**Kick-off memo: crawling snail kit**

Our customer, a consumer brand for science toys, wants a motorised snail robot that a child of eight or older builds and then watches crawl. It will be made under contract, 100,000 a year. The brand sells the building as much as the toy, so the child does most of the assembly with one small cross-head screwdriver, without glue or soldering, and can take the snail apart again.

It must crawl, not roll, and the whole animal should be seen to move, shell included. On a smooth hard floor it should cover at least 20 mm/s. The child should be able to change one thing and see the crawl change.

Limits for the finished snail:
- at most 205 mm long, 95 mm wide and 115 mm high, at any point of its movement
- at most 180 g with cells
- 3 V from two AAA cells (IEC R03)
- the brand's stock 20 mm self-adhesive eyes
- a child leaning on the shell with 50 N must not break it, running or stopped
- indoor use, with household dust

It is sold under EN 71-1 and IEC 62115. The cells must be reachable only with a tool, and the screw must stay with its cover. A stalled motor must not overheat anything. No moving gap should pinch a finger.

The ex-works cost should stay under US$5.00, packed, without cells. Spend it on what the child sees and handles.

The maker is a toy moulder with its own toolroom and assembly benches; metal parts are bought in. The toolroom builds moulds with two side slides at most. Factory handwork is limited to four minutes a kit, so keep it for work that a child can't do.

**Design reasoning**

## What the brief asks of the drive

At the 180 g limit the snail weighs 1.77 N. If the grip equals the full weight, the drive must drag 1.77 N. A hand of 50 N on the shell is the strength case. A speed of 20 mm/s with a stride near 25 mm means about one cycle a second.

## Making a body that crawls

Two bodies part and close, joined by two pairs of 74 mm links that stand as an inverted V. The shell rides on the front links, so it rocks with every stride.

| Choice | Taken | Alternative | Why it loses |
|---|---|---|---|
| Connection | inverted V | telescoping rail | only 20 mm of stroke from the same crank, and a shell on the front body stands still |
| Drive to the V | slider with a cross slot | 50 mm connecting rod | at 10 mm throw it swings 11.5° and pushes sideways with 20 % of its pull |
| Reduction | worm and one spur pair | spur gears only | three meshes of 5.4:1 for the same ratio |
| Grip | lifted front, rocking tail | one-way rollers | more small parts, and it would roll |

The crank disc has peg holes at 10 and 5 mm. Moving one peg halves the stride: that is the child's experiment.

## Getting forward, not just back and forth

Equal grip at both ends would only rock the snail on the spot.

**Front.** A cam under the output gear presses a lifter down while the bodies part. The cam's 0.65 mm step acts 4.6 mm from the lifter's bar and tilts it 9°; the blade, 16 mm out, goes down 2.7 mm. The foam pads leave the floor and the front slides on hard plastic. While the bodies close, the pads are down and hold.

**Tail.** It needs no mechanism. Its pivot is 12.3 mm above the floor, with hard runners 11 mm ahead and foam pads 14 mm behind. Taking friction of 1.0 for foam and 0.25 for plastic, moments about the pivot put 23 % of the load on the pads when the tail is drawn forward and 89 % when it is pushed back. Drag is then 0.42 of the load and grip 0.92.

## One motor, 157 to 1

A 130 can motor suits 3 V and the price. I take 9,600 rpm at 0.7 mN·m. The worm gives 28:1 and the spur pair 56:10, together 157:1, so the crank turns at 61 rpm. A 27 mm stroke should gain about 24 mm after slip: 61/60 × 24 = 24 mm/s.

At 40 % efficiency the crank has 0.7 × 157 × 0.4 = 44 mN·m. At the mass limit it needs 1.77 N × 27/20 × 10 mm = 24 mN·m.

The motor lies 22.5° askew. Laid straight, its can would reach 21 mm off centre, past the inside wall at 18.5 mm. On the idler's other side it would leave 0.5 mm, too little for a cradle rib.

## A hand on the shell

The worm's lead angle is 5.7°, so it should not be driven backwards. The hand's load therefore goes into the train; the clutch asked for at the end would leave the teeth only 50 mN·m / 14 mm = 3.6 N of it. With the hand on top of the shell, moments on the two links at full stretch put 26 N on the tail and 25 N in the slider; I design for 30 N. With the bodies closed, the tail takes 35 N and the slider 15 N. A hand further back gives more.

- **Gear teeth:** 30 N × 10/14 = 21 N over 4.2 mm of face. I estimate 38 MPa at the pinion's root. Acetal, which yields at about 65 MPa, takes this and runs on itself with a drop of oil.
- **Crank peg:** a solid 3.2 mm shank, 30 N × 2.7 mm / 3.3 mm³ = 25 MPa.
- **Long peg at the tail end:** the slider rides up its neck while the front is lifted. 30 N × 8.2 mm / 5.6 mm³ = 44 MPa, and ABS yields at about 45 MPa, so the clutch has to relieve it.
- **Lifter:** while the front is up, its blade carries (24 N × 46 mm + 25 N × 15 mm) / 70 mm = 21 N of the hand. That puts 21 N × 11.4 mm / 6.5 mm³ = 37 MPa in its plate and 21 N × 16 / 4.6 = 73 N on the small dome under the cam, which must become broader.

The links are channels 9.6 mm wide, with flanges raised where nothing passes over them.

## Joints for small hands

Links turn on hollow 6 mm trunnions with 0.2 to 0.3 mm of play. Moulded pegs with split ends click in at an estimated 5 N and pull out at 20 N. They cost less than turned pins and need no tool. Three 2.2 × 6.5 mm screws close the gearbox and one holds the battery case. The crank peg has a bayonet lug instead of legs, because it needs a solid shank; a tight land has to keep it from turning back, which is to be tested.

## Pieces and processes

| Pieces | Material | Process | What it asks of the shape |
|---|---|---|---|
| Housing, base, lifter, rear body | ABS | injection moulding | 1.5 mm walls, draft; slides only for trunnions and peg holes |
| Links, crossbars, carrier, slider, disc, pegs | ABS | injection moulding | open channels, cored heads, windows behind barbs |
| Two shell halves | ABS, green | injection moulding | alike, so one mould serves both |
| Battery case and cover | ABS | injection moulding | a slide at each end of the case; studs heat staked |
| Eye stalks | ABS | injection moulding | parted through the stem; recess for the stock eye |
| Worm, idler, output gear | acetal | injection moulding | cored bores, gates clear of the teeth |
| Foot pads | EVA foam | die cutting | plain 8.5 mm discs, self-adhesive |
| Eyelets | brass, nickel plated | cold heading | a thin tube with a rim |
| Contacts | steel, nickel plated | stamping | 0.3 mm sheet, embossed pips |
| Cell springs | spring steel, nickel plated | coiling | solderable plating |

Bought: motor, slide switch, eyes, a 2 × 16 mm steel axle, screws and cells.

## Power without a soldering iron

There is no board. The switch, rated 3 A, carries an estimated 2.1 A at stall. Held there, 3 V × 2.1 A makes 6.3 W of heat, so a resettable fuse has to sit between the plus contact and the switch, where crossed leads trip it too. The factory solders the leads to motor, contacts and switch. The child lays two bared ends in each of two brass eyelets on the tail and pushes in a peg. Its wedge flats close the gap to 0.1 mm on strands of 0.16 mm.

The motor leads are gripped in slots in the gearbox, leave round a 3.4 mm radius and run in a level U to an anchor on the tail. Each battery lead makes a slack loop to its own hook.

## Who assembles what

The factory fits output gear and disc, worm, contacts, switch and eyelets. The child then:
1. lays motor, axle, idler and lifter in the upturned housing and screws on the base
2. joins tail, rear links and crossbar
3. fits slider, crank peg and long peg, then the front links
4. adds both bridges between the links, the battery case and the leads
5. clicks on the shell and adds eyes and pads

For new cells the shell unclips and one screw frees the battery cover. That screw is waisted and its thread can't drop through the cover's hole.

## Check against the brief

| Target | Verdict |
|---|---|
| Built with one screwdriver, comes apart | met in layout; snap forces to be tested |
| Crawls, shell moves | to be tested; the gait rests on assumed friction |
| 20 mm/s | to be tested; 24 estimated on the long stride, about 12 on the short one, a miss if the customer wants 20 there too, which is still to be asked |
| One change the child can see | met: two strides |
| 205 × 95 × 115 mm | met: 196 long stretched, 84 wide, under 105 high closed |
| 180 g | estimated 157 g; to be weighed |
| Two AAA cells, stock eyes | cells met: the largest R03, 44.5 × 10.5 mm, fits; eyes to be measured: their recess is 20.0 mm wide and must be opened if they measure 20 mm or more, not the 19.6 mm drawn |
| 50 N on the shell | missed at stall until the clutch is in, then to be tested, with a broader dome on the lifter; the long peg has the least margin, then the lifter's plate |
| Cells behind a tool, captive screw | met: one screw, its 2.2 mm thread held by a 1.85 mm hole |
| Household dust | to be tested; it can reach the oiled gears by the blade's 5 × 12.4 mm hole, which needs a skirt, and by the two clip windows in the deck, which need covers; it also lowers the foam's grip |
| Stalled motor | missed until fused, then to be tested; there is no fuse or clutch, and only the motor's winding and the cells limit the current |
| No pinching gap | to be tested; the bodies stop 14 mm apart, room for a finger, but the other moving gaps are still to be measured |
| EN 71-1, IEC 62115 | to be tested; every moving gap must be measured first |
| Two slides a mould | met: housing and rear body need one a side, the battery case one an end |
| 100,000 a year | cavities to be worked out; eight short pegs a kit make 800,000 |
| Four minutes of handwork | to be timed, with fuse and clutch |
| US$5.00 | not costed; one motor, no board, moulded pegs and a shared shell mould serve it, fuse and clutch add to it |

A long stride in a short animal can pinch. With the housing's trunnions 51 mm from the nose, the snail would be 184 mm long and its bodies would close to 2 mm. So the trunnions stand 12 mm further back, at 63 mm, and the slider's tongue is 12 mm longer: the bodies stop 2 + 12 = 14 mm apart, room for a finger, and the snail is 184 + 12 = 196 mm long. At stall the slider can push with about 3.5 × 157 × 0.4 / 10 = 22 N at mid-stroke, 44 N on the short stride, and more near the ends. That can exceed the 30 N I design for, so a stall on both strides belongs in the strength test. The front lifts 2.7 mm at 70 mm from its nose skids, so the longer tongue rides 12 × 2.7 / 70 = 0.5 mm higher on the long peg, whose neck is longer by as much and bears 30 N × 8.2 mm / 5.6 mm³ = 44 MPa under the hand. At stall it would break at 44 N × 8.2 mm / 5.6 mm³ = 64 MPa, so a slip clutch between worm wheel and pinion must let go at about 50 mN·m on the crank, twice what crawling needs. On the short stride that leaves 50 / 5 = 10 N at mid-stroke and more than 30 N only in the last 0.3 mm, where the stall has to be tried too. The clutch also slips under a leaning hand, as even 15 N × 5 mm is 75 mN·m, and the V then sinks to full stretch, where the crank stands at dead centre and holds.

The model that follows has neither fuse nor clutch yet, and both hold up its release, as do the moving gaps, which are all still to be measured. The fuse has to be sized with the motor held and given a place in the battery case, where the switch leaves only 1.8 mm beside its plate. Room has to be found for the clutch before the shell is loaded. A held snail then asks only 50 / (157 × 0.4) = 0.8 mN·m of the motor, too little to trip the fuse, so the clutch must also be left slipping and checked for heat and wear.

design.py (build123d, millimetres) builds the pieces and their assembly, and ends with product, the parts list, where each made piece names the folder of its shop programs. Its other words: bodies: what moves as one, the first standing still; joins: how the copies of a body hold; joints: a tree, each at 0 in the pose drawn; stops: copies that meet at the end of a range; loops: pins that close a linkage; couples: gears, screws, belts and cables; followers: pushed along until they touch; rolls: how it runs on the floor; cables: drawn only; order: each copy with the way it comes from, and how far; show: about six seconds of the product at work; along: threaded on before the wire is fixed; yearly: how many are made in a year; spec: the ratings, loads, sizes and flows of such a product; turn: leaves its place by turning; drives: what moves each axis. Part 1 of 2:

FILE: design.py
"""Crawling snail kit: one motor, a worm and spur train, a Scotch yoke and an inverted V of links under a shell."""
import math

from build123d import *


# ---- Moulding
WALL = 1.5
RIB = 1.2
DRAFT = 1
RIB_DRAFT = 0.6
EDGE = 0.8  # round on the edges of the deck; the belly has half of it
LEAD_IN = 0.3
PLAY = 0.25  # running fits, on the diameter
GRIP = 0.09  # push fits, on the diameter
CRUSH_D = 1  # round ribs that take the rattle out of a fit
GRIP_L = 2.8  # straight land of a large push fit; the rest of it is drafted
CATCH, CATCH_RAMP, SLIT = 0.3, 0.2, 1  # snaps: how far a barb overlaps, the rise of its back (it pulls out by hand), the gap it bends into

# ---- Front body: x from the nose, z from the floor
BODY_L, BODY_W, BODY_CORNER = 94, 40, 1.5
BELLY, SEAM, DECK = 9.5, 19.5, 30
BASE_FLOOR, CEILING = BELLY + WALL, DECK - WALL
CHEEK_FOOT, CHEEK_KNEE, CHEEK_TOP, CHEEK_GAP = 44.8, 52.3, 41, 36.4
CLIP_X, CLIP_L, CLIP_REACH, CLIP_ROOT = 86, 5, 15.3, 19  # slider clips
CLIP_LIFT = 0.5  # the slider is free to rise a little with the long peg
REST_X = 91  # rib that the slider's rear rides on
SOCKETS = [(16.5, -10.3), (16.5, 10.3)]
SOCKET_D, SOCKET_TOP, SOCKET_AF, SOCKET_DEPTH = 6.6, 34.2, 3.7, 4.7
SOCKET_TAPER, STEM_DEPTH, STEM_GRIP = 3, 3.7, 0.05  # a stalk wedges at whatever depth its size gives
BODY_SCREWS = [(8.2, 0), (78.2, -13.8), (78.2, 13.8)]  # from below
POST_D, POST_END, COUNTERBORE = 4.8, 15.5, 4.8
FRONT_FEET = [(86, -14.3), (86, 14.3)]
FOOT_D, PAD_D, PAD_T = 9.6, 8.5, 1.5
NOSE_SKIDS, SKID_D, SKID_TIP = [(17, -5.5), (17, 5.5)], 4.6, 1
BLADE_HOLE_X, BLADE_HOLE = 87.5, (5, 12.4)
LEAD_D, STRAND_D = 1.1, 0.16  # AWG 26, 7 strands
LEAD_Y, LEAD_RIB_X, LEAD_SLOT = -17.3, 40, (1, 2.8)  # the slots narrow onto the leads and take a pull off the solder
FAIRLEAD_R = 3.4  # round cheek over which the motor leads leave the back wall
FAIRLEAD = BODY_L - 0.4 - FAIRLEAD_R, LEAD_Y + LEAD_D / 2 + FAIRLEAD_R

# ---- Screws: thread-forming pan head 2.2 x 6.5
SCREW_D, SCREW_L, SCREW_HEAD, SCREW_HEAD_H = 2.2, 6.5, 4.2, 1.8
PILOT, SCREW_HOLE = 1.75, 2.5
COVER_SCREW_L, WAIST_D, WAIST_L = 9.5, 1.6, 2.5  # the cover's screw is waisted, and its thread keeps it in the cover

# ---- Motor: 130 can, flats up and down, askew in plan
MOTOR_D, MOTOR_FLATS, MOTOR_L, MOTOR_CAP, MOTOR_TABS = 20.1, 15.1, 25, 5, 3
MOTOR_SHAFT, MOTOR_SHAFT_L, MOTOR_BOSS, MOTOR_BOSS_H, MOTOR_TAB_Y = 2, 9, 6.1, 1.6, 6.6
MOTOR_SKEW, MOTOR_Z = 22.5, 18.6

# ---- Gears: 28 : 1 and 56 : 10 give 157 : 1, about 61 crank turns a minute
MODULE, PRESSURE, SHIFT, ROOT_ROUND = 0.5, 20, 0.4, 0.12
WORM_BACKLASH, SPUR_BACKLASH = 0.18, 0.12
WHEEL_TEETH, PINION_TEETH, GEAR_TEETH = 28, 10, 56
WORM_PITCH_D, WORM_L, WORM_FROM, WORM_MESH = 5, 10, 2.5, 9.3  # from and mesh: along the shaft from the can's face
WORM_LEAD = math.pi * MODULE
WORM_OFFSET = (WORM_PITCH_D + MODULE * WHEEL_TEETH) / 2 + 0.05
CRANK, IDLER_TURN = (67.5, 0), -5.5  # the line of centres, along which a pinion tooth points
GEAR_CENTRES = MODULE * (PINION_TEETH + GEAR_TEETH) / 2
AXLE_D, AXLE_L, AXLE_Z = 2, 16, 12.3
SNUG, AXLE_PLAY, JOURNAL_PLAY = 0.04, 0.1, 0.15  # on the diameter: axle, motor and posts in their seats; the idler; the output gear's journal
IDLER_Z, PINION_TOP = 16.5, 25  # heights inside the gearbox
WHEEL_Z = IDLER_Z, 20  # the worm wheel stays under the float of the output gear
THRUST_D, IDLER_TOP = 3.8, 25.9  # thrust collar on the pinion: the axle's socket ends above the float of the output gear
GEAR_Z, HUB_D, HUB_AF, JOURNAL_D, JOURNAL_END, JOURNAL_SEAT = (20.8, 25.6), 8.4, 5.4, 3, 15, 19
COLLAR_D, COLLAR_TOP, END_FLOAT, HUB_KEY_L = 11.4, 26.2, 0.2, 4.2
KEY_FLAT = 2.3  # one corner of the hexagon is cut back to here: the disc fits one way only, in time with the cam
CAM_D, CAM_RISE, CAM_RAMP = (13.4, 16.6), 0.65, (1.2, 4.5)

# ---- Lifter: the cam presses its blade down and lifts the front pads while the bodies part
LIFTER = (70.7, 0, BASE_FLOOR + 1.55)
LIFTER_BAR_D, LIFTER_BAR_L, LIFTER_L, LIFTER_W = 3, 36.2, 20, 17.2
LIFTER_TILT, BLADE_X, BLADE_W, FORK_Y = 9, 16, 11, 15.6
NUB, NUB_D, NUB_LAND = (4.6, 2.6), 2.4, 0.05  # follower on the upper face; its dome is flattened by this much where it rests on the cam

# ---- Crank disc and slider
DISC_D, DISC_Z, DISC_LEDGE, DISC_STEP_D, DISC_TOP = 34, DECK + END_FLOAT, 33.3, 28.4, 34.2
LONG_THROW, SHORT_THROW = 10, 5  # the two peg holes, for a long and a short stride
LUG_R, LUG_W, LUG_Z, LUG_TURN = 2.3, 1.2, (30.35, 31.25), 60
POCKET_TOP = LUG_Z[1] + 0.05
SLIDER_Z, SLIDER_H, SLIDER_W = DISC_TOP + 0.2, 4, 36
SLIDER_NOSE, SLIDER_SHOULDER, TONGUE_W, TONGUE_END = 24, 34, 19, 4.6  # nose and shoulder: from the cross slot
YOKE_L, EYE_L = 33.2, 5.2  # cross slot and tongue hole
SLIDER_TOP = SLIDER_Z + SLIDER_H
CLIP_Z = SLIDER_TOP + CLIP_LIFT

# ---- Pegs
PEG_D, PEG_PLAY, PEG_L, PEG_SHOULDER = 3.2, 0.1, 7.9, 4  # PEG_D and PEG_L are the hole's
LEG_L, BARB_W, BARB_L = 5, 1.8, 1.6  # split end: some 5 N click it in and 20 N pull it out
WIRE_ROOM = 0.3  # for a bared lead: under a short peg's head, and between each of its two flats and an eyelet
NIP_GAP, NIP_AT = 0.1, 0.8  # each flat rises as a wedge to this gap, so far under the head, and presses the strands on the brass
PEG_HEAD_D, PEG_HEAD_H, PEG_DOME, PEG_FLUTES = 9.2, 3.1, 0.8, 7
MEDIUM_NECK, MEDIUM_GRIP, MEDIUM_LAND = CLIP_Z - DISC_TOP, 0.02, 1.1  # finger tight on a short land
LONG_NECK, LONG_PEG_D, LONG_END_D, LONG_SEAT = 9.9, 3.9, 3.4, 5.5
LONG_PEG_L = LONG_SEAT + LEG_L + 0.2

# ---- Links: x along the link, z outward from its inner face
LINK_L, LINK_W, LINK_T, LINK_HUB = 74, 9.6, 3, 4.8
TRUNNION_D = 6
FRONT_LINK_Y, REAR_LINK_Y = 21.2, 18
FRONT_PEG_Y, REAR_PEG_Y = FRONT_LINK_Y + LINK_HUB + 0.3, REAR_LINK_Y + LINK_HUB + 0.3
CHANNEL_W = LINK_W - 2 * WALL
APEX_RELIEF, BARB_ROOM = FRONT_PEG_Y - REAR_LINK_Y - PEG_L, PEG_D + 4 * CATCH  # recess for the barbs of the apex peg
# under the shell: crossbars, carrier and shell bosses
FRONT_DEEP, REAR_DEEP, LINK_RAMP = (19, 72, 5.6), (8, 65, 4.6), 2  # raised flanges carry a hand on the shell: from, to and height; run for each mm of rise
LIP_T, PRONG_W = 2, 1.3  # lips of the front crossbar and carrier, in the loops on the links, each with a snap prong
FRONT_BAR_AT, FRONT_BAR_W, FRONT_LOOP_L = 49, 9.2, 6.2
CARRIER_AT, REAR_LOOP_L = 54, 16.6
SHELL_BOSSES, SHELL_BOSS_D, SHELL_BOSS_END = (28.5, 62), 6.4, 37.5
REAR_BAR_AT, REAR_BAR_SLANT, REAR_BAR_T, REAR_TAB_W = 22, 15, 2.2, 6.2
REAR_BAR_FRONT, REAR_BAR_BACK, PRONG_HOOK, PRONG_END, REAR_BAR_BOSS = -5, 8.7, 11.1, 13.5, 2.7

# ---- Pose: crank at its rear dead centre, the snail at full stretch
FRONT_PIVOT, REAR_PIVOT_Z, FRONT_ANGLE = Vector(63, 0, 23), 12.3, 45.8  # so far back that the closed bodies leave 14 mm for a finger
STRIDE = 24  # gained in a turn on a hard floor; the pads slip by the rest of the 27 mm stroke

# ---- Shell: z along the drum from the seam
SHELL_CENTRE = Vector(116.4, 0, 50.2)
SHELL_R, SHELL_H, SHELL_EDGE = 43.9, 40.2, 7.2
OPENING_TOP, OPENING_H, OPENING_CORNER = -0.6, 33.3, 4
RING_R, BEAD_W, BEAD_H = 35.1, 1.5, 1.6
SPIRAL_START, SPIRAL_HEADING = (-3.9, -2.4), 290
SPIRAL_ARCS = [(4.9, 110), (6.1, 90), (7.2, 90), (9.7, 90), (13.9, 90), (16.6, 90), (21.8, 90), (27.5, 90), (29.8, 78)]  # radius, angle
SHELL_SOCKET_Z, SHELL_TABS = 32, (24, 50, 76)  # tabs that line up the seam
LATCH_Y, LATCH_W, LATCH_REACH, LATCH_ROOT, LATCH_CATCH = 2.4, 3, 6, 2, 0.6  # the halves click together at both ends of the seam, and a pull of some 25 N parts them

# ---- Eyes
EYE_CENTRE, EYE_DISC_D, EYE_DISC_T, EYE_SEAT = (8, 54.9), 22.4, 3, 1
STEM_D, STEM_BEND_R, STEM_LEAN = 3.5, 5, 30
GOOGLY_D, GOOGLY_H, PUPIL_D, PUPIL_DROP = 19.6, 2.4, 11.6, 1.3
GOOGLY_DOME_D, GOOGLY_STEP = 15.4, 0.7

# ---- Rear body: x from its pivot, z from the floor
TAIL_FRONT, TAIL_STEP, TAIL_END, TAIL_W, TAIL_CORNER = -17, 5.5, 40.3, 39, 12.5
TAIL_BELLY, TAIL_TOP, TAIL_NECK_W = 9.2, 17.5, 35.6
TAIL_FLOOR = TAIL_BELLY + WALL
BEAM_W, BEAM_TOP = 8.4, 15.6
# Drawn forward, the tail rocks onto its hard runners and slides; pushed back, it rocks onto its pads and grips
RUNNERS, RUNNER_EDGE = [(-11, -11.5), (-11, 11.5)], 2.5
REAR_FEET = [(14, -5.3), (14, 5.3)]
TAIL_SKID_X, TAIL_SKID_D, TAIL_SKID_Z = 37.4, 5.6, 0.3  # catches it if it rocks further back
DROOP, STOP_AT, STOP_T = 8, 7.5, 2.4  # two lugs meet the rear links when the tail hangs by this angle
TERMINALS, TERMINAL_D, TERMINAL_TOP = [(29.5, -11.8), (29.5, 11.8)], 7, 16.6
HOOK_X, HOOK_L, HOOK_Y, HOOK_Z = 16, 4, (13.6, 16.7), TAIL_FLOOR + 0.85  # hooks that pinch the battery leads into their windows
ANCHOR_Y, ANCHOR_TOP = -7, 19.4  # slotted rib on the beam that grips the motor leads
EYELET_BORE, EYELET_D, EYELET_RIM_D, EYELET_RIM_T = PEG_D, 4, 5.6, 0.5
EYELET_L = PEG_L - WIRE_ROOM - EYELET_RIM_T  # the peg clicks under its end
TERMINAL_PEG_Z = TERMINAL_TOP + EYELET_RIM_T + WIRE_ROOM

# ---- Battery case for two IEC R03 (AAA) cells: x along the rear links from the lower flange hole
CASE_Z = 8.8  # its underside over the links' centre line
CASE_HOLES, CASE_FLANGE, CASE_W, CASE_FLOOR = 71, 3.3, 26, 1.3
FLANGE_W, FLANGE_T, FLANGE_PAD, FLANGE_HOLE_Y = 22, 1.5, 2, 7.8
COVER_Z, COVER_T = 11.9, 1.4
CASE_H = COVER_Z + COVER_T
CELL_D, CELL_L, CELL_PIP_D, CELL_PIP_H = 10.3, 44.3, 3.7, 1.2
CELL_Y, CELL_Z, BAY_W = 6.05, 6.5, 11
CASE_ROOM_W, CONTACT_CORNER = 2 * CELL_Y + BAY_W, 0.4
RAIL_X, RAIL_L, RAIL_W = 19, 5, 1.3  # side rails that slide under the hooks of the rear crossbar
CONTACT_T, CONTACT_H, PIP_D, PIP_H = 0.3, 9.4, 3.6, 0.4  # an embossed pip meets a cell's cap or centres a spring
TAB_W, TAB_L, TAB_DROP, TAB_BEND_R = 2, 2.6, 0.2, 0.3  # solder tab, bent back into a window in the floor
LEAD_EXIT_Y, LEAD_EXIT_Z = 4.2, 3.6
SPRING_D, SPRING_WIRE, SPRING_COILS, SPRING_FREE, SPRING_L = 5.5, 0.45, 3, 7, 3.6
BAY_END = CASE_HOLES - CASE_FLANGE - WALL
BAY_START = BAY_END - 2 * CONTACT_T - PIP_H - CELL_L - SPRING_L
COVER_SCREW_X, COVER_LOBE_D, COVER_TONGUE_Y, COVER_TONGUE_W = 6.6, 5.8, 6, 5
CRADLE_X, CRADLE_TOP, CRADLE_GAP = (23, 42, 61), 2.6, 7.2  # ribs that centre the cells
SWITCH_X, SWITCH_Z, SWITCH_HOLES, SWITCH_TRAVEL, SWITCH_PITCH = 12.6, 10.4, 15, 3, 3  # panel slide switch
SWITCH_PLATE, SWITCH_BODY, SWITCH_LEVER, STUD_D = (5.8, 19.5, 0.5), (5.6, 10.6, 5), (3, 3, 5), 2

BASE = (Align.CENTER, Align.CENTER, Align.MIN)
HANG = (Align.CENTER, Align.CENTER, Align.MAX)


def sin(degrees):
    return math.sin(math.radians(degrees))


def cos(degrees):
    return math.cos(math.radians(degrees))


def tan(degrees):
    return math.tan(math.radians(degrees))


# ---- Places worked out from the sizes
front_frame = Plane(FRONT_PIVOT, (cos(FRONT_ANGLE), 0, sin(FRONT_ANGLE)), (-sin(FRONT_ANGLE), 0, cos(FRONT_ANGLE)))
APEX = FRONT_PIVOT + front_frame.x_dir * LINK_L
REAR_ANGLE = math.degrees(math.asin((APEX.Z - REAR_PIVOT_Z) / LINK_L))
REAR_PIVOT = Vector(APEX.X + LINK_L * cos(REAR_ANGLE), 0, REAR_PIVOT_Z)
rear_frame = Plane(REAR_PIVOT, (-cos(REAR_ANGLE), 0, sin(REAR_ANGLE)), (sin(REAR_ANGLE), 0, cos(REAR_ANGLE)))
case_frame = rear_frame.offset(CASE_Z)
BAR_TILT = 90 - REAR_ANGLE - REAR_BAR_SLANT
bar_frame = Plane(REAR_PIVOT + rear_frame.x_dir * REAR_BAR_AT, (cos(BAR_TILT), 0, sin(BAR_TILT)), (-sin(BAR_TILT), 0, cos(BAR_TILT)))
TONGUE_EYE = bar_frame.origin + bar_frame.z_dir * ((SLIDER_TOP - WALL / 2 - bar_frame.origin.Z) / cos(BAR_TILT))
YOKE_X = CRANK[0] + LONG_THROW
TONGUE_L = TONGUE_EYE.X - YOKE_X
IDLER = CRANK[0] - GEAR_CENTRES * cos(IDLER_TURN), CRANK[1] - GEAR_CENTRES * sin(IDLER_TURN)
motor_axis, motor_side = Vector(cos(MOTOR_SKEW), sin(MOTOR_SKEW), 0), Vector(-sin(MOTOR_SKEW), cos(MOTOR_SKEW), 0)
MOTOR_FACE = Vector(*IDLER, MOTOR_Z) - motor_axis * WORM_MESH + motor_side * WORM_OFFSET
motor_frame = Plane(MOTOR_FACE, motor_side, motor_axis)
CAM_LOW = LIFTER[2] + NUB[0] * sin(LIFTER_TILT) + NUB[1] * cos(LIFTER_TILT) + NUB_D / 2 - NUB_LAND
BLADE_H = (LIFTER[2] + BLADE_X * sin(LIFTER_TILT) - WALL / 2) / cos(LIFTER_TILT)  # to the centre of its round tip
BLADE_TIP = (Location(LIFTER, (0, -LIFTER_TILT, 0)) * Pos(BLADE_X, 0, -BLADE_H)).position


# ---- Features that many mouldings share
def drafted(sketch, root, tip, angle=RIB_DRAFT, mode=Mode.ADD):
    """Extrudes a sketch from the height root to the height tip; it narrows toward the tip."""
    prisms = [Solid.extrude(face, (0, 0, tip - root)) for face in sketch.faces()]
    neutral = Plane((0, 0, 0), z_dir=(0, 0, tip - root))
    solids = [Pos(0, 0, root) * p.draft(p.faces() - p.faces().filter_by(Plane.XY), neutral, angle) for p in prisms]
    return add(solids, mode=mode)


def rib(length, width, root, tip, angle=RIB_DRAFT, mode=Mode.ADD):
    """A drafted rib or window, with these sizes at its root."""
    return drafted(Face.make_rect(length, width), root, tip, angle, mode)


def boss(d, root, tip, angle=RIB_DRAFT, mode=Mode.ADD):
    """A drafted boss or cored hole, d across at its root."""
    return drafted(Face(Wire.make_circle(d / 2)), root, tip, angle, mode)


def seat(d, mouth, end):
    """A straight hole with a lead-in at its mouth."""
    with Locations(Location((0, 0, mouth), (180 * (end < mouth), 0, 0))):
        Cylinder(d / 2, abs(end - mouth), align=BASE, mode=Mode.SUBTRACT)
        Cone(d / 2 + LEAD_IN, d / 2, LEAD_IN, align=BASE, mode=Mode.SUBTRACT)


def pin(d, root, tip):
    """A straight pin with a lead-in at its tip."""
    with Locations(Location((0, 0, root), (180 * (tip < root), 0, 0))):
        Cylinder(d / 2, abs(tip - root) - LEAD_IN, align=BASE)
        with Locations((0, 0, abs(tip - root))):
            Cone(d / 2, d / 2 - 0.8 * LEAD_IN, LEAD_IN, align=HANG)


def foot(belly, sole=PAD_T, edge=0.3):
    """A cored foot with a round edge; a sole above the floor takes a pad."""
    with BuildPart(mode=Mode.PRIVATE) as post:
        boss(FOOT_D, belly, sole, DRAFT)
        fillet(post.edges().group_by(Axis.Z)[0], edge)
    add(post.part)
    boss(FOOT_D - 2 * WALL, belly + WALL, sole + WALL + edge / 5, DRAFT, Mode.SUBTRACT)


def across(y, x=0, z=0):
    """A place on a pivot axis, with z pointing outward."""
    return Plane((x, y, z), (1, 0, 0), (0, y, 0)).location


def body_outline(inset=0):
    """Plan of the front body: a round nose and a square back."""
    r = BODY_W / 2 - inset
    with BuildSketch() as plan:
        with BuildLine():
            Polyline((BODY_W / 2, -r), (BODY_L - inset, -r), (BODY_L - inset, r), (BODY_W / 2, r))
            ThreePointArc((BODY_W / 2, r), (inset, 0), (BODY_W / 2, -r))
        make_face()
        fillet(plan.vertices().group_by(Axis.X)[-1], max(BODY_CORNER - inset, 0.4))
    return plan.sketch


def gear_outline(teeth, backlash, shift=0, addendum=1, dedendum=1.25, turn=0):
    """Involute teeth with round roots, each flank one arc; the first tooth points along the angle turn."""
    pitch_r = MODULE * teeth / 2
    base_r, root_r, tip_r = pitch_r * cos(PRESSURE), pitch_r + MODULE * (shift - dedendum), pitch_r + MODULE * (shift + addendum)
    thickness = MODULE * (math.pi / 2 + 2 * shift * tan(PRESSURE)) - backlash / 2

    def involute(r):
        angle = math.acos(min(base_r / r, 1))
        return math.tan(angle) - angle

    def flank(r, tooth, side):
        angle = turn + 360 * tooth / teeth + side * math.degrees(thickness / (2 * pitch_r) + involute(pitch_r) - involute(r))
        return r * cos(angle), r * sin(angle)

    start_r = max(base_r, root_r + ROOT_ROUND)
    radii = start_r, (start_r + tip_r) / 2, tip_r
    with BuildSketch() as outline:
        with BuildLine():
            for k in range(teeth):
                for side in (-1, 1):
                    ThreePointArc(*(flank(r, k, side) for r in radii))
                Line(flank(tip_r, k, -1), flank(tip_r, k, 1))
                ThreePointArc(flank(start_r, k, 1), flank(root_r, k + 0.5, 0), flank(start_r, k + 1, -1))
        make_face()
    return outline.sketch


def hub_key(grow=0):
    """A hexagon with one corner cut back."""
    with BuildSketch(mode=Mode.PRIVATE) as key:
        RegularPolygon((HUB_AF + grow) / 2, 6, major_radius=False, rotation=30)
        with Locations((0, KEY_FLAT + grow / 2)):
            Rectangle(HUB_D, HUB_D, align=(Align.CENTER, Align.MIN), mode=Mode.SUBTRACT)
    return key.sketch


def hexagon(af):
    with BuildSketch(mode=Mode.PRIVATE) as outline:
        RegularPolygon(af / 2, 6, major_radius=False)
    return outline.sketch


# ---- Front body
def clip_windows():
    """Openings in the deck through which the core forms the undersides of the slider clips."""
    inner, outer = CLIP_REACH - 0.6, BODY_W / 2 - WALL + 0.1
    with BuildPart() as windows:
        with Locations(*[(CLIP_X, side * (inner + outer) / 2) for side in (-1, 1)]):
            rib(CLIP_L + 2, outer - inner, SEAM, CLIP_Z)
    return windows.part


def make_cheeks():
    """The two walls on the deck that guide the slider."""
    slope = (CHEEK_KNEE - CHEEK_FOOT) / (CHEEK_TOP - DECK)
    with BuildPart() as cheeks:
        drafted(body_outline(), SEAM, CHEEK_TOP, DRAFT)
        with BuildSketch(Plane.XZ):
            Polygon((CHEEK_FOOT - 2 * slope, DECK - 2), (BODY_L + 1, DECK - 2), (BODY_L + 1, CHEEK_TOP), (CHEEK_KNEE, CHEEK_TOP), align=None)
        extrude(amount=BODY_W, both=True, mode=Mode.INTERSECT)
        rib(3 * BODY_L, CHEEK_GAP + 2 * (CHEEK_TOP - DECK) * tan(RIB_DRAFT), CHEEK_TOP, SEAM, mode=Mode.SUBTRACT)
        fillet(cheeks.edges().filter_by(lambda e: e.center().Z > DECK), 0.3)
    return cheeks.part


def make_fairlead():
    """A quarter of a tube that hangs from the deck, against the back wall."""
    with BuildPart() as cheek:
        with Locations(FAIRLEAD):
            boss(2 * FAIRLEAD_R, CEILING, SEAM)
            boss(2 * (FAIRLEAD_R - RIB), SEAM, CEILING, mode=Mode.SUBTRACT)
        with Locations((FAIRLEAD[0] + FAIRLEAD_R, FAIRLEAD[1] - FAIRLEAD_R + 0.5)):
            rib(2 * FAIRLEAD_R, 2 * FAIRLEAD_R, CEILING, SEAM, mode=Mode.INTERSECT)
    return cheek.part


def make_housing():
    with BuildPart() as housing:
        drafted(body_outline(), SEAM, DECK, DRAFT)
        fillet(housing.edges().group_by(Axis.Z)[-1], EDGE)
        add(make_cheeks())
        # link trunnions with their collars
        with Locations(*[across(side * (BODY_W / 2 - 1), FRONT_PIVOT.X, FRONT_PIVOT.Z) for side in (-1, 1)]):
            Cylinder(TRUNNION_D / 2 + 1, FRONT_LINK_Y - 0.2 - (BODY_W / 2 - 1), align=BASE)
            pin(TRUNNION_D, 0, FRONT_PEG_Y - (BODY_W / 2 - 1))
        with Locations(*[across(side * FRONT_PEG_Y, FRONT_PIVOT.X, FRONT_PIVOT.Z) for side in (-1, 1)]):
            seat(PEG_D, 0, -PEG_L - 1)
        split(bisect_by=Plane.XY.offset(SEAM))
        drafted(body_outline(WALL), SEAM, CEILING, DRAFT, Mode.SUBTRACT)
        # eye sockets
        with Locations(*SOCKETS):
            boss(SOCKET_D, DECK, SOCKET_TOP, DRAFT)
        fillet(housing.edges().filter_by(GeomType.CIRCLE).filter_by(lambda e: abs(e.radius - SOCKET_D / 2) < 0.1 and e.is_closed), 0.3)
        with Locations(*SOCKETS):
            drafted(hexagon(SOCKET_AF), SOCKET_TOP, SOCKET_TOP - SOCKET_DEPTH, SOCKET_TAPER, Mode.SUBTRACT)
        # slider rest and clips
        with Locations((REST_X, 0)):
            rib(RIB, CHEEK_GAP + 1, DECK, DISC_TOP)
        with Locations(*[(CLIP_X, side * (CLIP_REACH + CLIP_ROOT) / 2) for side in (-1, 1)]):
            rib(CLIP_L, CLIP_ROOT - CLIP_REACH, CLIP_Z, CLIP_Z + RIB)
        add(clip_windows(), mode=Mode.SUBTRACT)
        # screw posts; the rear ones are tied to the back wall
        with Locations(*[((x + BODY_L - 1) / 2, y) for x, y in BODY_SCREWS[1:]]):
            rib(BODY_L - 1 - BODY_SCREWS[1][0], RIB, CEILING, SEAM + 3)
        with Locations(*BODY_SCREWS):
            boss(POST_D, CEILING, POST_END)
            boss(PILOT + 0.1, POST_END, CEILING, mode=Mode.SUBTRACT)
        # crank bearing and axle socket
        with Locations(CRANK):
            boss(COLLAR_D, CEILING, COLLAR_TOP + END_FLOAT)
            seat(HUB_D + PLAY, COLLAR_TOP + END_FLOAT, DECK)  # the disc's key swells the hub into part of this play
        with Locations(IDLER):
            boss(POST_D, CEILING, IDLER_TOP + 0.3)
            seat(AXLE_D + SNUG, IDLER_TOP + 0.3, CEILING)
        # cradle for the 130 can: two side ribs, two saddles, a notched front rib and a rear rib
        with Locations(Location((MOTOR_FACE.X, MOTOR_FACE.Y, 0), MOTOR_SKEW)):
            side_y = (MOTOR_D + SNUG + RIB) / 2 - (CEILING - MOTOR_Z) * tan(RIB_DRAFT)  # snug at the height of the shaft
            with Locations((-12.5, side_y)):
                rib(15, RIB, CEILING, POST_END)
            with Locations((-10.5, -side_y)):
                rib(18, RIB, CEILING, POST_END)
            with Locations((-4, 0), (-15, 0)):
                rib(RIB, 9.5, CEILING, MOTOR_Z + MOTOR_FLATS / 2 + 0.05)
            with Locations((RIB / 2 + 0.05, 0)):
                rib(RIB, 11.5, CEILING, POST_END)
                rib(2 * RIB, MOTOR_BOSS + 0.14, POST_END, MOTOR_Z + MOTOR_BOSS / 2 + 0.1, mode=Mode.SUBTRACT)
            with Locations((-MOTOR_L - RIB / 2 - 0.05, 0)):
                rib(RIB, 16, CEILING, MOTOR_Z + MOTOR_BOSS / 2 + 0.2)
        with Locations((30, 16.8)):
            rib(RIB, 4.6, CEILING, SEAM + 1)
        # forks for the lifter's bar, and its upper stop
        with Locations(*[(LIFTER[0], side * FORK_Y) for side in (-1, 1)]):
            rib(7.2, 1.4, CEILING, BASE_FLOOR + 0.3)
            rib(LIFTER_BAR_D + 0.3, 3, BASE_FLOOR, LIFTER[2] + LIFTER_BAR_D / 2 + 0.15, mode=Mode.SUBTRACT)
        with Locations(*[(LIFTER[0], side * (FORK_Y + 1.7)) for side in (-1, 1)]):
            rib(RIB, 3.4, CEILING, SEAM + 0.3)
        stop_z = LIFTER[2] + WALL / 2 + BLADE_X * tan(LIFTER_TILT + 2)
        with Locations((LIFTER[0] + BLADE_X, 0)):
            rib(RIB, 5.5, CEILING, stop_z)
        with Locations(((LIFTER[0] + BLADE_X + BODY_L - 1) / 2, 0)):
            rib(BODY_L - 1 - LIFTER[0] - BLADE_X, RIB, CEILING, SEAM + 1)
        # the motor leads are gripped in two side ribs, and leave through a flared slot round the fairlead
        with Locations((LEAD_RIB_X, LEAD_Y + 0.5)):
            rib(RIB, 4.6, CEILING, SEAM + 0.3)
        with Locations((LEAD_RIB_X, LEAD_Y), (LIFTER[0], LEAD_Y)):
            rib(2 * WALL, LEAD_SLOT[0], SEAM, SEAM + LEAD_SLOT[1], DRAFT, Mode.SUBTRACT)
        with BuildSketch(mode=Mode.PRIVATE) as mouth:
            (x, y), edge = FAIRLEAD, LEAD_Y - LEAD_D / 2 - 0.1
            Polygon((x, edge), (BODY_L + 1, edge), (BODY_L + 1, y + 5), (x + FAIRLEAD_R - 0.3, y), (x, y), align=None)
        drafted(mouth.sketch, SEAM, SEAM + LEAD_SLOT[1], DRAFT, Mode.SUBTRACT)
        add(make_fairlead())
    return housing.part


def make_base():
    with BuildPart() as base:
        drafted(body_outline(), SEAM, BELLY, DRAFT)
        fillet(base.edges().group_by(Axis.Z)[0], EDGE / 2)
        chamfer(base.edges().group_by(Axis.Z)[-1], 0.2)
        drafted(body_outline(WALL), SEAM, BASE_FLOOR, DRAFT, Mode.SUBTRACT)
        with Locations(*FRONT_FEET):
            foot(BELLY)
        with Locations(*NOSE_SKIDS):
            boss(SKID_D, BELLY, SKID_TIP, 9)
            with Locations((0, 0, SKID_TIP)):
                Sphere(SKID_TIP)
            boss(SKID_D - 2 * RIB, BASE_FLOOR, BELLY - 3, 7, Mode.SUBTRACT)
        # counterbored screw bosses; the housing's posts stand in their rims
        with Locations(*BODY_SCREWS):
            boss(COUNTERBORE + 2.6, BASE_FLOOR, POST_END + 0.8)
            seat(POST_D - 2 * (CEILING - POST_END - 0.8) * tan(RIB_DRAFT) + SNUG, POST_END + 0.8, POST_END)
            boss(COUNTERBORE, BELLY, POST_END - WALL, mode=Mode.SUBTRACT)
            Cylinder(SCREW_HOLE / 2, SEAM, align=BASE, mode=Mode.SUBTRACT)
        # sockets for the output gear's journal and for the axle
        with Locations(CRANK):
            boss(JOURNAL_D + 2.7, BASE_FLOOR, JOURNAL_SEAT)
            seat(JOURNAL_D + JOURNAL_PLAY, JOURNAL_SEAT, BASE_FLOOR + 1)
        with Locations(IDLER):
            boss(POST_D, BASE_FLOOR, IDLER_Z - 0.1)
            seat(AXLE_D + SNUG, IDLER_Z - 0.1, AXLE_Z)
        with Locations((BLADE_HOLE_X, 0)):
            rib(*BLADE_HOLE, BASE_FLOOR, BELLY, mode=Mode.SUBTRACT)
    return base.part


def make_lifter():
    """Origin on its bar; drawn level, as it lies when the cam presses it down."""
    with BuildPart() as lifter:
        with BuildSketch():
            Rectangle(LIFTER_L, LIFTER_W, align=(Align.MIN, Align.CENTER))
            fillet(vertices().group_by(Axis.X)[-1], 1)
        extrude(amount=WALL / 2, both=True)
        Cylinder(LIFTER_BAR_D / 2, LIFTER_BAR_L, rotation=(90, 0, 0))
        chamfer(lifter.edges().group_by(Axis.Y)[0] + lifter.edges().group_by(Axis.Y)[-1], LEAD_IN)
        with Locations((CRANK[0] - LIFTER[0], 0)):
            Cylinder(JOURNAL_D / 2 + 1.9, 2 * LIFTER_BAR_D, mode=Mode.SUBTRACT)
        with Locations((BLADE_X, 0)):
            rib(WALL + 0.3, BLADE_W, 0, -BLADE_H - WALL / 2)
        fillet(lifter.edges().group_by(Axis.Z)[0].filter_by(Axis.Y), 0.65)
        with Locations((NUB[0], 0)):
            Cylinder(NUB_D / 2, NUB[1], align=BASE)
        with Locations((NUB[0], 0, NUB[1])):
            Sphere(NUB_D / 2, arc_size1=0, align=BASE)
        with Locations(Location((NUB[0], 0, NUB[1]), (0, LIFTER_TILT, 0)) * Pos(0, 0, NUB_D / 2 - NUB_LAND)):
            Box(NUB_D, NUB_D, 1, align=BASE, mode=Mode.SUBTRACT)
    return lifter.part


def make_worm():
    """Single start, right hand; z from the face of the motor can."""
    tip_r, root_r = WORM_PITCH_D / 2 + MODULE, WORM_PITCH_D / 2 - 1.25 * MODULE
    gap = [(r, (WORM_LEAD + WORM_BACKLASH) / 4 + (r - WORM_PITCH_D / 2) * tan(PRESSURE)) for r in (root_r, tip_r + 0.1)]
    with BuildPart() as groove:
        with BuildSketch(Plane.XZ):
            Polygon(*[(r, -half) for r, half in gap], *reversed(gap), align=None)
        sweep(path=Edge.make_helix(WORM_LEAD, WORM_LEAD, root_r), is_frenet=True)
    with BuildPart() as worm:
        with Locations((0, 0, WORM_FROM)):
            Cylinder(tip_r, WORM_L, align=BASE, rotation=(0, 0, 45))
        for k in range(-5, 3):
            with Locations((0, 0, WORM_MESH + k * WORM_LEAD)):
                add(groove.part, mode=Mode.SUBTRACT)
        seat(MOTOR_SHAFT - GRIP, WORM_FROM, WORM_FROM + WORM_L)
    return worm.part


def make_idler_gear():
    """Worm wheel and pinion in one."""
    with BuildPart() as idler:
        # straight teeth, with backlash for the worm's lead
        wheel = gear_outline(WHEEL_TEETH, WORM_BACKLASH, turn=MOTOR_SKEW + 90 + 180 / WHEEL_TEETH - IDLER_TURN)
        with BuildSketch(Plane.XY.offset(WHEEL_Z[0])):
            add(wheel)
        extrude(amount=WHEEL_Z[1] - WHEEL_Z[0])
        boss(MODULE * WHEEL_TEETH - 3.6, WHEEL_Z[0], WHEEL_Z[1] - WALL, mode=Mode.SUBTRACT)
        boss(POST_D - 0.4, WHEEL_Z[1], IDLER_Z)
        pinion = gear_outline(PINION_TEETH, SPUR_BACKLASH, SHIFT, addendum=0.9, dedendum=1.45)
        with BuildSketch(Plane.XY.offset(WHEEL_Z[1])):
            add(pinion)
        extrude(amount=PINION_TOP - WHEEL_Z[1])
        boss(THRUST_D, PINION_TOP, IDLER_TOP)
        seat(AXLE_D + AXLE_PLAY, IDLER_Z, IDLER_TOP)
    return idler.part


def make_output_gear():
    """Spur gear with the face cam beneath it, a journal below and a hub with a keyed socket above."""
    web = GEAR_Z[1] - WALL
    with BuildPart() as gear:
        # long teeth: the contact ratio is still near 1.3 with all the play of both bearings taken up
        teeth = gear_outline(GEAR_TEETH, SPUR_BACKLASH, -SHIFT, addendum=1.2, turn=IDLER_TURN + 180 / GEAR_TEETH)
        with BuildSketch(Plane.XY.offset(GEAR_Z[0])):
            add(teeth)
        extrude(amount=GEAR_Z[1] - GEAR_Z[0])
        boss(MODULE * GEAR_TEETH - 4.4, GEAR_Z[0], web, mode=Mode.SUBTRACT)
        # cam ring: the half toward +y stands lower, with a ramp at each end
        with BuildSketch(mode=Mode.PRIVATE) as ring:
            Circle(CAM_D[1] / 2 + 0.1)
            Circle(CAM_D[0] / 2 - 0.1, mode=Mode.SUBTRACT)
        drafted(ring.sketch, web, CAM_LOW - CAM_RISE)
        with BuildSketch(Plane.YZ):
            Polygon((-CAM_D[1], CAM_LOW), (-CAM_D[1], CAM_LOW - CAM_RISE), (CAM_RAMP[1], CAM_LOW - CAM_RISE), (CAM_RAMP[0], CAM_LOW), align=None)
        extrude(amount=CAM_D[1], both=True, mode=Mode.SUBTRACT)
        # the journal's shoulder and the collar keep the gear between base and deck
        boss(JOURNAL_D + 1.8, web, JOURNAL_SEAT + END_FLOAT)
        pin(JOURNAL_D, JOURNAL_SEAT + END_FLOAT, JOURNAL_END)
        boss(COLLAR_D, GEAR_Z[1], COLLAR_TOP)
        pin(HUB_D, COLLAR_TOP, DISC_Z)
        socket = hub_key()
        with BuildSketch(Plane.XY.offset(DISC_Z)):
            add(socket)
        extrude(amount=GEAR_Z[1] - DISC_Z, mode=Mode.SUBTRACT)
        boss(JOURNAL_D - 0.8, GEAR_Z[1], JOURNAL_SEAT + WALL, DRAFT, Mode.SUBTRACT)
    return gear.part


def make_crank_disc():
    holes = [(SHORT_THROW, 0), (LONG_THROW, 0)]
    with BuildPart() as disc:
        boss(DISC_D, DISC_Z, DISC_LEDGE, DRAFT)
        fillet(disc.edges().group_by(Axis.Z)[-1], 0.4)
        boss(DISC_STEP_D, DISC_LEDGE, DISC_TOP, DRAFT)
        fillet(disc.edges().group_by(Axis.Z)[-1], 0.4)
        boss(DISC_D - 2 * WALL, DISC_Z, DISC_LEDGE - WALL, DRAFT, Mode.SUBTRACT)
        boss(DISC_STEP_D - 2 * WALL, DISC_Z, DISC_TOP - WALL, DRAFT, Mode.SUBTRACT)
        # hub and peg bosses on the underside
        boss(HUB_D - 0.4, DISC_TOP - WALL, DISC_Z, DRAFT)
        with Locations(*holes):
            boss(2 * (LUG_R + RIB) + 0.2, DISC_TOP - WALL, DISC_Z, DRAFT)
        key = hub_key(GRIP)
        with BuildSketch(Plane.XY.offset(DISC_Z)):
            add(key)
        extrude(amount=-HUB_KEY_L)
        chamfer(disc.edges().group_by(Axis.Z)[0], LEAD_IN)
        boss(2.6, DISC_TOP, DISC_Z - HUB_KEY_L + RIB, mode=Mode.SUBTRACT)
        # each hole is a full seat with a keyway for the peg's lug, and a pocket under which the lug turns
        reach, width = LUG_R + 0.15, LUG_W + 0.2
        with BuildSketch(mode=Mode.PRIVATE) as keyway:
            Rectangle(width, 2 * reach, align=(Align.CENTER, Align.MIN))
            Circle(reach, mode=Mode.INTERSECT)
        with BuildSketch(mode=Mode.PRIVATE) as pocket:
            with PolarLocations(0, 3, 90 - LUG_TURN, LUG_TURN, endpoint=True):
                Rectangle(2 * reach, width, align=(Align.MIN, Align.CENTER))
            Circle(reach, mode=Mode.INTERSECT)
        with Locations(*holes):
            seat(PEG_D, DISC_TOP, DISC_Z)
            drafted(keyway.sketch, POCKET_TOP, DISC_TOP, -RIB_DRAFT, Mode.SUBTRACT)
            drafted(pocket.sketch, POCKET_TOP, DISC_Z, -RIB_DRAFT, Mode.SUBTRACT)
    return disc.part


def tongue_relief():
    """The tongue's rim is cut back where the rear crossbar rises under it."""
    with BuildPart() as relief:
        with BuildSketch(Plane.XZ):
            with Locations((TONGUE_L, SLIDER_Z)):
                Polygon((-10, 0), (TONGUE_END + 1, 0), (TONGUE_END + 1, SLIDER_H - WALL), (-6, SLIDER_H - WALL), align=None)
        extrude(amount=TONGUE_W / 2 + 1, both=True)
    return relief.part


def make_slider():
    """A tray, open downward; origin in the middle of the cross slot."""
    half = [(-SLIDER_NOSE, SLIDER_W / 2), (SLIDER_SHOULDER, SLIDER_W / 2), (SLIDER_SHOULDER, TONGUE_W / 2), (TONGUE_L + TONGUE_END, TONGUE_W / 2)]
    with BuildPart() as slider:
        with BuildSketch(mode=Mode.PRIVATE) as plan:
            Polygon(*[(x, -y) for x, y in half], *reversed(half), align=None)
            fillet(plan.vertices().group_by(Axis.X)[-1], 5)
            fillet(plan.vertices().filter_by_position(Axis.X, -SLIDER_NOSE - 1, SLIDER_SHOULDER + 1), 1.8)
        drafted(plan.sketch, SLIDER_Z, SLIDER_TOP)
        fillet(slider.edges().group_by(Axis.Z)[-1], 0.5)
        with BuildSketch(mode=Mode.PRIVATE) as pockets:
            add(plan.sketch)
            offset(amount=-RIB)
            Rectangle(PEG_SHOULDER + PLAY + 2 * RIB, SLIDER_W, mode=Mode.SUBTRACT)
        drafted(pockets.sketch, SLIDER_Z, SLIDER_TOP - WALL, mode=Mode.SUBTRACT)
        with BuildSketch(mode=Mode.PRIVATE) as yoke:
            SlotOverall(YOKE_L, PEG_SHOULDER + PLAY, rotation=90)
        drafted(yoke.sketch, SLIDER_Z, SLIDER_TOP, -RIB_DRAFT, Mode.SUBTRACT)
        with BuildSketch(Plane.XY.offset(SLIDER_TOP)):
            with Locations((TONGUE_L, 0)):
                SlotOverall(EYE_L, PEG_SHOULDER + 2 * PLAY)
        extrude(amount=-WALL, mode=Mode.SUBTRACT)
        add(tongue_relief(), mode=Mode.SUBTRACT)
    return slider.part


# ---- Pegs: origin under the head
def peg_head(core_d, flutes=0):
    """A domed head, cored from below round a stem of core_d, with two ribs across the core."""
    with BuildPart() as head:
        with BuildSketch() as lobes:
            Circle(PEG_HEAD_D / 2)
            if flutes:
                with PolarLocations(PEG_HEAD_D / 2 + 1.5, flutes, 90 + 180 / flutes):
                    Circle(2, mode=Mode.SUBTRACT)
                fillet(lobes.vertices().filter_by(lambda v: math.hypot(v.X, v.Y) > PEG_HEAD_D / 2 - 0.01), 1.4)
        extrude(amount=PEG_HEAD_H + 2 * PEG_DOME)
        dome_r = (PEG_HEAD_D**2 / 4 + PEG_DOME**2) / (2 * PEG_DOME)
        with Locations((0, 0, PEG_HEAD_H + PEG_DOME - dome_r)):
            Sphere(dome_r, rotation=(0, 90, 0), mode=Mode.INTERSECT)
        fillet(head.faces().filter_by(GeomType.SPHERE)[0].outer_wire().edges(), 0.3)
        boss(core_d + 2.4, 0, PEG_HEAD_H - RIB, 3, Mode.SUBTRACT)
        rib(core_d + 3, BARB_W + 0.2, PEG_HEAD_H - RIB, 0)
    return head.part


def split_end(hole_d, root, catch):
    """A shank from the height root that ends in two legs, whose barbs spring out behind a hole that ends at the height catch."""
    r, crest, back = (hole_d - PEG_PLAY) / 2, hole_d / 2 + CATCH, catch - 0.05
    tip = back - BARB_L
    with BuildPart() as shank:
        with BuildSketch(Plane.XZ):
            Polygon((0, tip), (r - LEAD_IN, tip), (crest, back - 2 * CATCH_RAMP), (crest, back - CATCH_RAMP), (r, back), (0, back), align=None)
        revolve(axis=Axis.Z)
        with Locations((0, 0, tip)):
            Box(2 * PEG_D, BARB_W, BARB_L, align=BASE, mode=Mode.INTERSECT)
        with BuildSketch(Plane.XZ):
            Polygon((0, tip), (r - LEAD_IN - 0.1, tip), (r, back - 0.6), (r, root), (0, root), align=None)
        revolve(axis=Axis.Z)
        rib(SLIT + 2 * (LEG_L + BARB_L) * tan(RIB_DRAFT), 2 * PEG_D, tip, back + LEG_L, mode=Mode.SUBTRACT)
    return shank.part


def make_short_peg():
    """Keeps a link on its trunnion, or wedges two bared leads in an eyelet."""
    flat, nip = EYELET_BORE / 2 - WIRE_ROOM, EYELET_BORE / 2 - NIP_GAP
    half = [(flat, -2 * PEG_L), (flat, LEG_L - PEG_L), (nip, -NIP_AT), (nip, PEG_HEAD_H)]
    with BuildPart() as part:
        add(split_end(PEG_D, PEG_HEAD_H - RIB, -PEG_L))
        with BuildSketch(Plane.YZ):
            Polygon(*half, *[(-y, z) for y, z in reversed(half)], align=None)
        extrude(amount=PEG_D, both=True, mode=Mode.INTERSECT)
        add(peg_head(PEG_D, PEG_FLUTES))
    return part.part


def make_medium_peg():
    """The crank pin: a solid shank that bears all round, and a lug that turns under the disc."""
    tip, lug_top = (z - DISC_TOP - MEDIUM_NECK for z in LUG_Z)
    with BuildPart() as part:
        add(peg_head(PEG_SHOULDER))
        boss(PEG_SHOULDER, -MEDIUM_NECK, PEG_HEAD_H - RIB, -RIB_DRAFT)
        pin(PEG_D - SNUG, -MEDIUM_NECK, tip)
        with Locations((0, 0, -MEDIUM_NECK)):
            Cylinder((PEG_D + MEDIUM_GRIP) / 2, MEDIUM_LAND, align=HANG)
        with BuildSketch(Plane.XY.offset(tip)):
            Rectangle(PEG_D, LUG_W, align=(Align.MIN, Align.CENTER))
            Circle(LUG_R, mode=Mode.INTERSECT)
        extrude(amount=lug_top - tip)
    return part.part


def make_long_peg():
    """A solid shank takes the slider's pull, and a split end below it holds the peg in. Told from the medium peg by a raised cross."""
    with BuildPart() as part:
        add(peg_head(PEG_SHOULDER))
        boss(PEG_SHOULDER, -LONG_NECK, PEG_HEAD_H - RIB, -RIB_DRAFT)
        pin(LONG_PEG_D - SNUG, -LONG_NECK, -LONG_NECK - LONG_SEAT)
        add(split_end(LONG_END_D, -LONG_NECK - LONG_SEAT, -LONG_NECK - LONG_PEG_L))
        with BuildSketch(Plane.XY.offset(PEG_HEAD_H)):
            Rectangle(4, 1)
            Rectangle(1, 4)
        extrude(amount=PEG_DOME + 0.3)
    return part.part

# ---- Links and crossbars
def link_eye():
    """A hub that runs on a trunnion, with its lead-in on the inner face."""
    boss(LINK_W - 1.2, LINK_T, LINK_HUB)
    boss(TRUNNION_D + PLAY + 0.05, 0, LINK_HUB, mode=Mode.SUBTRACT)
    Cone(TRUNNION_D / 2 + 1.5 * LEAD_IN, TRUNNION_D / 2, 1.5 * LEAD_IN, align=BASE, mode=Mode.SUBTRACT)


def link(loop_at, loop_l, deep):
    """A channel with an eye at x = 0 and, on its inner face, a loop for a crossbar's lip, cored through a window.
    deep: where along it the flanges are raised, and how high."""
    start, end, height = deep
    run = LINK_RAMP * (height - WALL)
    with BuildPart() as bar:
        with BuildSketch(mode=Mode.PRIVATE) as outline:
            with Locations((LINK_L / 2, 0)):
                SlotCenterToCenter(LINK_L, LINK_W)
        drafted(outline.sketch, 0, LINK_T, DRAFT)
        fillet(bar.edges().group_by(Axis.Z)[-1], 0.4)
        with BuildPart():
            drafted(outline.sketch, 0, height, DRAFT)
            with BuildSketch(Plane.XZ):
                Polygon((start, WALL), (end, WALL), (end - run, height), (start + run, height), align=None)
            extrude(amount=LINK_W, both=True, mode=Mode.INTERSECT)
        with BuildSketch(mode=Mode.PRIVATE) as channel:
            with Locations((LINK_L / 2, 0)):
                Rectangle(LINK_L, CHANNEL_W + 0.2)
            with Locations((0, 0), (LINK_L, 0)):
                Circle(LINK_W / 2 - 0.5, mode=Mode.SUBTRACT)
        drafted(channel.sketch, height, WALL, DRAFT, Mode.SUBTRACT)
        link_eye()
        with Locations((loop_at, 0)):
            rib(loop_l + 2 * WALL, CHANNEL_W, 0, -LIP_T - WALL)
        with Locations((loop_at, 0, -LIP_T)):
            Box(loop_l, CHANNEL_W, LIP_T, align=BASE, mode=Mode.SUBTRACT)
        with Locations((loop_at, 0)):
            rib(loop_l + 0.1, CHANNEL_W + 0.1, WALL, 0, DRAFT, Mode.SUBTRACT)
    return bar.part


def make_front_link():
    end = SHELL_BOSS_END - FRONT_LINK_Y
    with BuildPart() as front:
        add(link(FRONT_BAR_AT, FRONT_LOOP_L, FRONT_DEEP))
        with Locations((LINK_L, 0)):
            link_eye()
        with Locations(*[(x, 0) for x in SHELL_BOSSES]):
            boss(SHELL_BOSS_D - 0.2, end, WALL, -DRAFT)
            rib(3.6, CHANNEL_W + 1, WALL, FRONT_DEEP[2])
            # three ribs centre the shell's socket
            with PolarLocations((SHELL_BOSS_D + GRIP - CRUSH_D) / 2, 3):
                pin(CRUSH_D, end - 2 * GRIP_L, end)
            boss(SHELL_BOSS_D - 2.6, end, WALL, DRAFT, Mode.SUBTRACT)
    return front.part


def rear_link(side):
    """With a trunnion for the front link, and a slanted slot for the rear crossbar."""
    end = FRONT_PEG_Y - REAR_LINK_Y
    with BuildPart() as rear:
        add(link(CARRIER_AT, REAR_LOOP_L, REAR_DEEP))
        # where the front link passes over it, a middle rib stands in for the raised flanges
        rib_from = CARRIER_AT + REAR_LOOP_L / 2 + 0.5
        with Locations(((rib_from + LINK_L) / 2, 0)):
            rib(LINK_L - rib_from, 2 * RIB, WALL, LINK_T)
        with Locations((LINK_L, 0)):
            boss(TRUNNION_D + 0.05, LINK_T, end)
            chamfer(rear.edges().group_by(Axis.Z)[-1], LEAD_IN - 0.05)
            seat(PEG_D, end, 0)
            boss(BARB_ROOM, 0, APEX_RELIEF, 3, Mode.SUBTRACT)
        with Locations(Location((REAR_BAR_AT, 0, 0), side * REAR_BAR_SLANT)):
            Box(REAR_BAR_T - GRIP + 2 * RIB, REAR_TAB_W + 1, LINK_T, align=BASE)
            Box(REAR_BAR_T - GRIP, REAR_TAB_W - GRIP, LINK_T, align=BASE, mode=Mode.SUBTRACT)
    return rear.part


def make_rear_link_left():
    return rear_link(-1)


def make_rear_link_right():
    return rear_link(1)


def prong_windows(lip_w, link_y):
    """Notches in a bridge's plate, through which the mould reaches the backs of the barbs."""
    with BuildPart() as windows:
        with Locations(*[(lip_w / 2 + 0.9, side * (link_y - 0.1)) for side in (-1, 1)]):
            rib(2, 2 * LIP_T + 0.1, -CHANNEL_W / 2 - CATCH_RAMP - 0.1, LINK_W / 2, -RIB_DRAFT)
    return windows.part


def bridge(width, lip_w, link_y):
    """A plate that lies on the loops of two links, with a lip turned down into each; one edge of a lip is a prong that clicks under its loop."""
    edge, catch, tip = lip_w / 2 - 0.1, -CHANNEL_W / 2 - 0.05, -LINK_W / 2 - 0.3
    crest, solid_w = lip_w / 2 + CATCH + 0.05, 2 * edge - PRONG_W - SLIT
    with BuildPart(mode=Mode.PRIVATE) as lip:
        with BuildSketch(Plane.XZ):
            root = edge - (CHANNEL_W / 2 - catch) * tan(RIB_DRAFT)
            Polygon((edge - PRONG_W - 0.08, CHANNEL_W / 2), (edge - PRONG_W, tip), (edge - LEAD_IN, tip), (crest, catch - 2 * CATCH_RAMP), (crest, catch - CATCH_RAMP),
                    (edge, catch), (root, CHANNEL_W / 2), align=None)
        extrude(amount=LIP_T, both=True)
        rib(2 * lip_w, LIP_T - 0.2, CHANNEL_W / 2, tip, mode=Mode.INTERSECT)
        with Locations((solid_w / 2 - edge, 0, CHANNEL_W / 2)):
            rib(solid_w, LIP_T - 0.2, 0, -CHANNEL_W)
            with GridLocations(solid_w - 2 * CRUSH_D, LIP_T + GRIP - CRUSH_D, 2, 2):
                pin(CRUSH_D, 0.3, -GRIP_L)
    with BuildPart() as plate:
        with BuildSketch(Plane.XY.offset(CHANNEL_W / 2)):
            RectangleRounded(width, 2 * link_y, 1)
        extrude(amount=WALL)
        add(prong_windows(lip_w, link_y), mode=Mode.SUBTRACT)
        with Locations(*[(0, side * (link_y - LIP_T / 2)) for side in (-1, 1)]):
            add(lip.part)
    return plate.part


def make_front_crossbar():
    return bridge(FRONT_BAR_W, FRONT_LOOP_L, FRONT_LINK_Y)


def make_rear_crossbar():
    """Takes the long peg. The battery case lies on its back edge, and its two prongs hook over the case's rails."""
    tab, hook, fork = REAR_TAB_W / 2, CASE_W / 2 + 0.15, CASE_W / 2 + RAIL_W + 0.2
    half = [(REAR_BAR_FRONT, REAR_LINK_Y), (-tab, REAR_LINK_Y), (-tab, REAR_LINK_Y + LINK_T), (tab, REAR_LINK_Y + LINK_T), (tab, REAR_LINK_Y),
            (PRONG_END, REAR_LINK_Y), (PRONG_END, hook), (PRONG_HOOK, hook), (PRONG_HOOK, fork), (REAR_BAR_BACK, fork)]
    with BuildPart() as bar:
        with BuildSketch() as plan:
            Polygon(*[(x, -y) for x, y in half], *reversed(half), align=None)
            fillet(plan.vertices().group_by(Axis.X)[-1], 1)
            chamfer(plan.vertices().group_by(Axis.Y)[0] + plan.vertices().group_by(Axis.Y)[-1], LEAD_IN)
        extrude(amount=REAR_BAR_T / 2, both=True)
        # the peg stops on a step in its boss
        boss(LONG_PEG_D + 2 * WALL, 0, REAR_BAR_BOSS)
        boss(LONG_PEG_D + 2 * WALL, 0, REAR_BAR_BOSS - LONG_PEG_L)
        seat(LONG_PEG_D, REAR_BAR_BOSS, REAR_BAR_BOSS - LONG_SEAT)
        boss(LONG_END_D, REAR_BAR_BOSS - LONG_PEG_L, REAR_BAR_BOSS - LONG_SEAT, -RIB_DRAFT, Mode.SUBTRACT)
    return bar.part


def make_carrier():
    """Holds the battery case between two walls, on two ribs and a screw boss; origin midway between its lips."""
    width, top, screw_x, guide_y = REAR_LOOP_L + 2, LINK_W / 2, CASE_HOLES - CARRIER_AT, CASE_W / 2 + 0.2 + WALL / 2
    with BuildPart() as carrier:
        add(bridge(width, REAR_LOOP_L, REAR_LINK_Y))
        with BuildSketch(Plane.XY.offset(CHANNEL_W / 2)):
            Rectangle(screw_x + 4.5, 2 * guide_y + WALL + 0.4, align=(Align.MIN, Align.CENTER))
            fillet(vertices().group_by(Axis.X)[-1], 1.5)
        extrude(amount=WALL)
        with Locations((1, -guide_y), (1, guide_y)):
            rib(width + 1.6, WALL, top, CASE_Z + 5)
        with Locations((-4.6, 0), (6, 0)):
            rib(RIB, 2 * guide_y, top, CASE_Z)
        with Locations((screw_x, 0)):
            rib(RIB, 20, top, CASE_Z)
            boss(POST_D, top, CASE_Z)
            boss(POST_D, top, 1.5)
            boss(PILOT + 0.05, CASE_Z, 2.7, mode=Mode.SUBTRACT)
    return carrier.part


# ---- Shell and eyes
def shell_opening():
    """What is cut from the lower half of each cup, to pass the bodies and links."""
    with BuildPart() as opening:
        with BuildSketch(Plane.YZ) as side:
            Polygon((-2 * SHELL_R, -1), (OPENING_TOP + (OPENING_H + 1) * tan(DRAFT) / 2, -1), (OPENING_TOP - (OPENING_H + 1) * tan(DRAFT) / 2, OPENING_H), (-2 * SHELL_R, OPENING_H), align=None)
            fillet(side.vertices().group_by(Axis.Y)[-1].sort_by(Axis.X)[-1], OPENING_CORNER)
        extrude(amount=2 * SHELL_R, both=True)
    return opening.part


def make_shell_bead():
    """The raised ring, and the spiral that runs into it."""
    with BuildLine() as path:
        place, heading = SPIRAL_START, (cos(SPIRAL_HEADING), sin(SPIRAL_HEADING))
        for radius, angle in SPIRAL_ARCS:
            arc = JernArc(place, heading, radius, angle)
            place, heading = arc @ 1, arc % 1
    with BuildPart() as bead:
        with BuildSketch(Plane.XY.offset(SHELL_H - WALL / 2)) as plan:
            add(Face(Wire(path.edges()).offset_2d(BEAD_W / 2)))
            Circle(RING_R, mode=Mode.INTERSECT)
            add(Face(Wire.make_circle(RING_R + BEAD_W / 2), [Wire.make_circle(RING_R - BEAD_W / 2)]))
            fillet(plan.vertices().filter_by(lambda v: abs(math.hypot(v.X, v.Y) - RING_R + BEAD_W / 2) < 0.01 and v.Y < 0).sort_by(Axis.X)[0], 0.25)
        extrude(amount=BEAD_H + WALL / 2)
        fillet(bead.edges().group_by(Axis.Z)[-1], 0.6)
    return bead.part


def make_shell_tab():
    """A rib on the inside of the drum, whose end reaches into the other half."""
    inside = SHELL_R - WALL
    with BuildPart() as tab:
        with BuildSketch(Plane.XZ):
            Polygon((inside - 0.5, -2.5), (inside - 0.1, -1.5), (inside - 0.1, 0), (inside + 0.5, 0), (inside, SHELL_H - 6), (inside - 2.6, SHELL_H - 2.4), (inside - 1.6, -2.5), align=None)
        extrude(amount=RIB, both=True)
        rib(3 * SHELL_R, RIB + 0.8, SHELL_H, -3, mode=Mode.INTERSECT)
    return tab.part


def latch_radius(z):
    """Where the drum's inside lies along x, level with the latch and z from the seam."""
    return math.sqrt((SHELL_R - WALL - abs(z) * tan(DRAFT)) ** 2 - (LATCH_Y + LATCH_W / 2) ** 2)
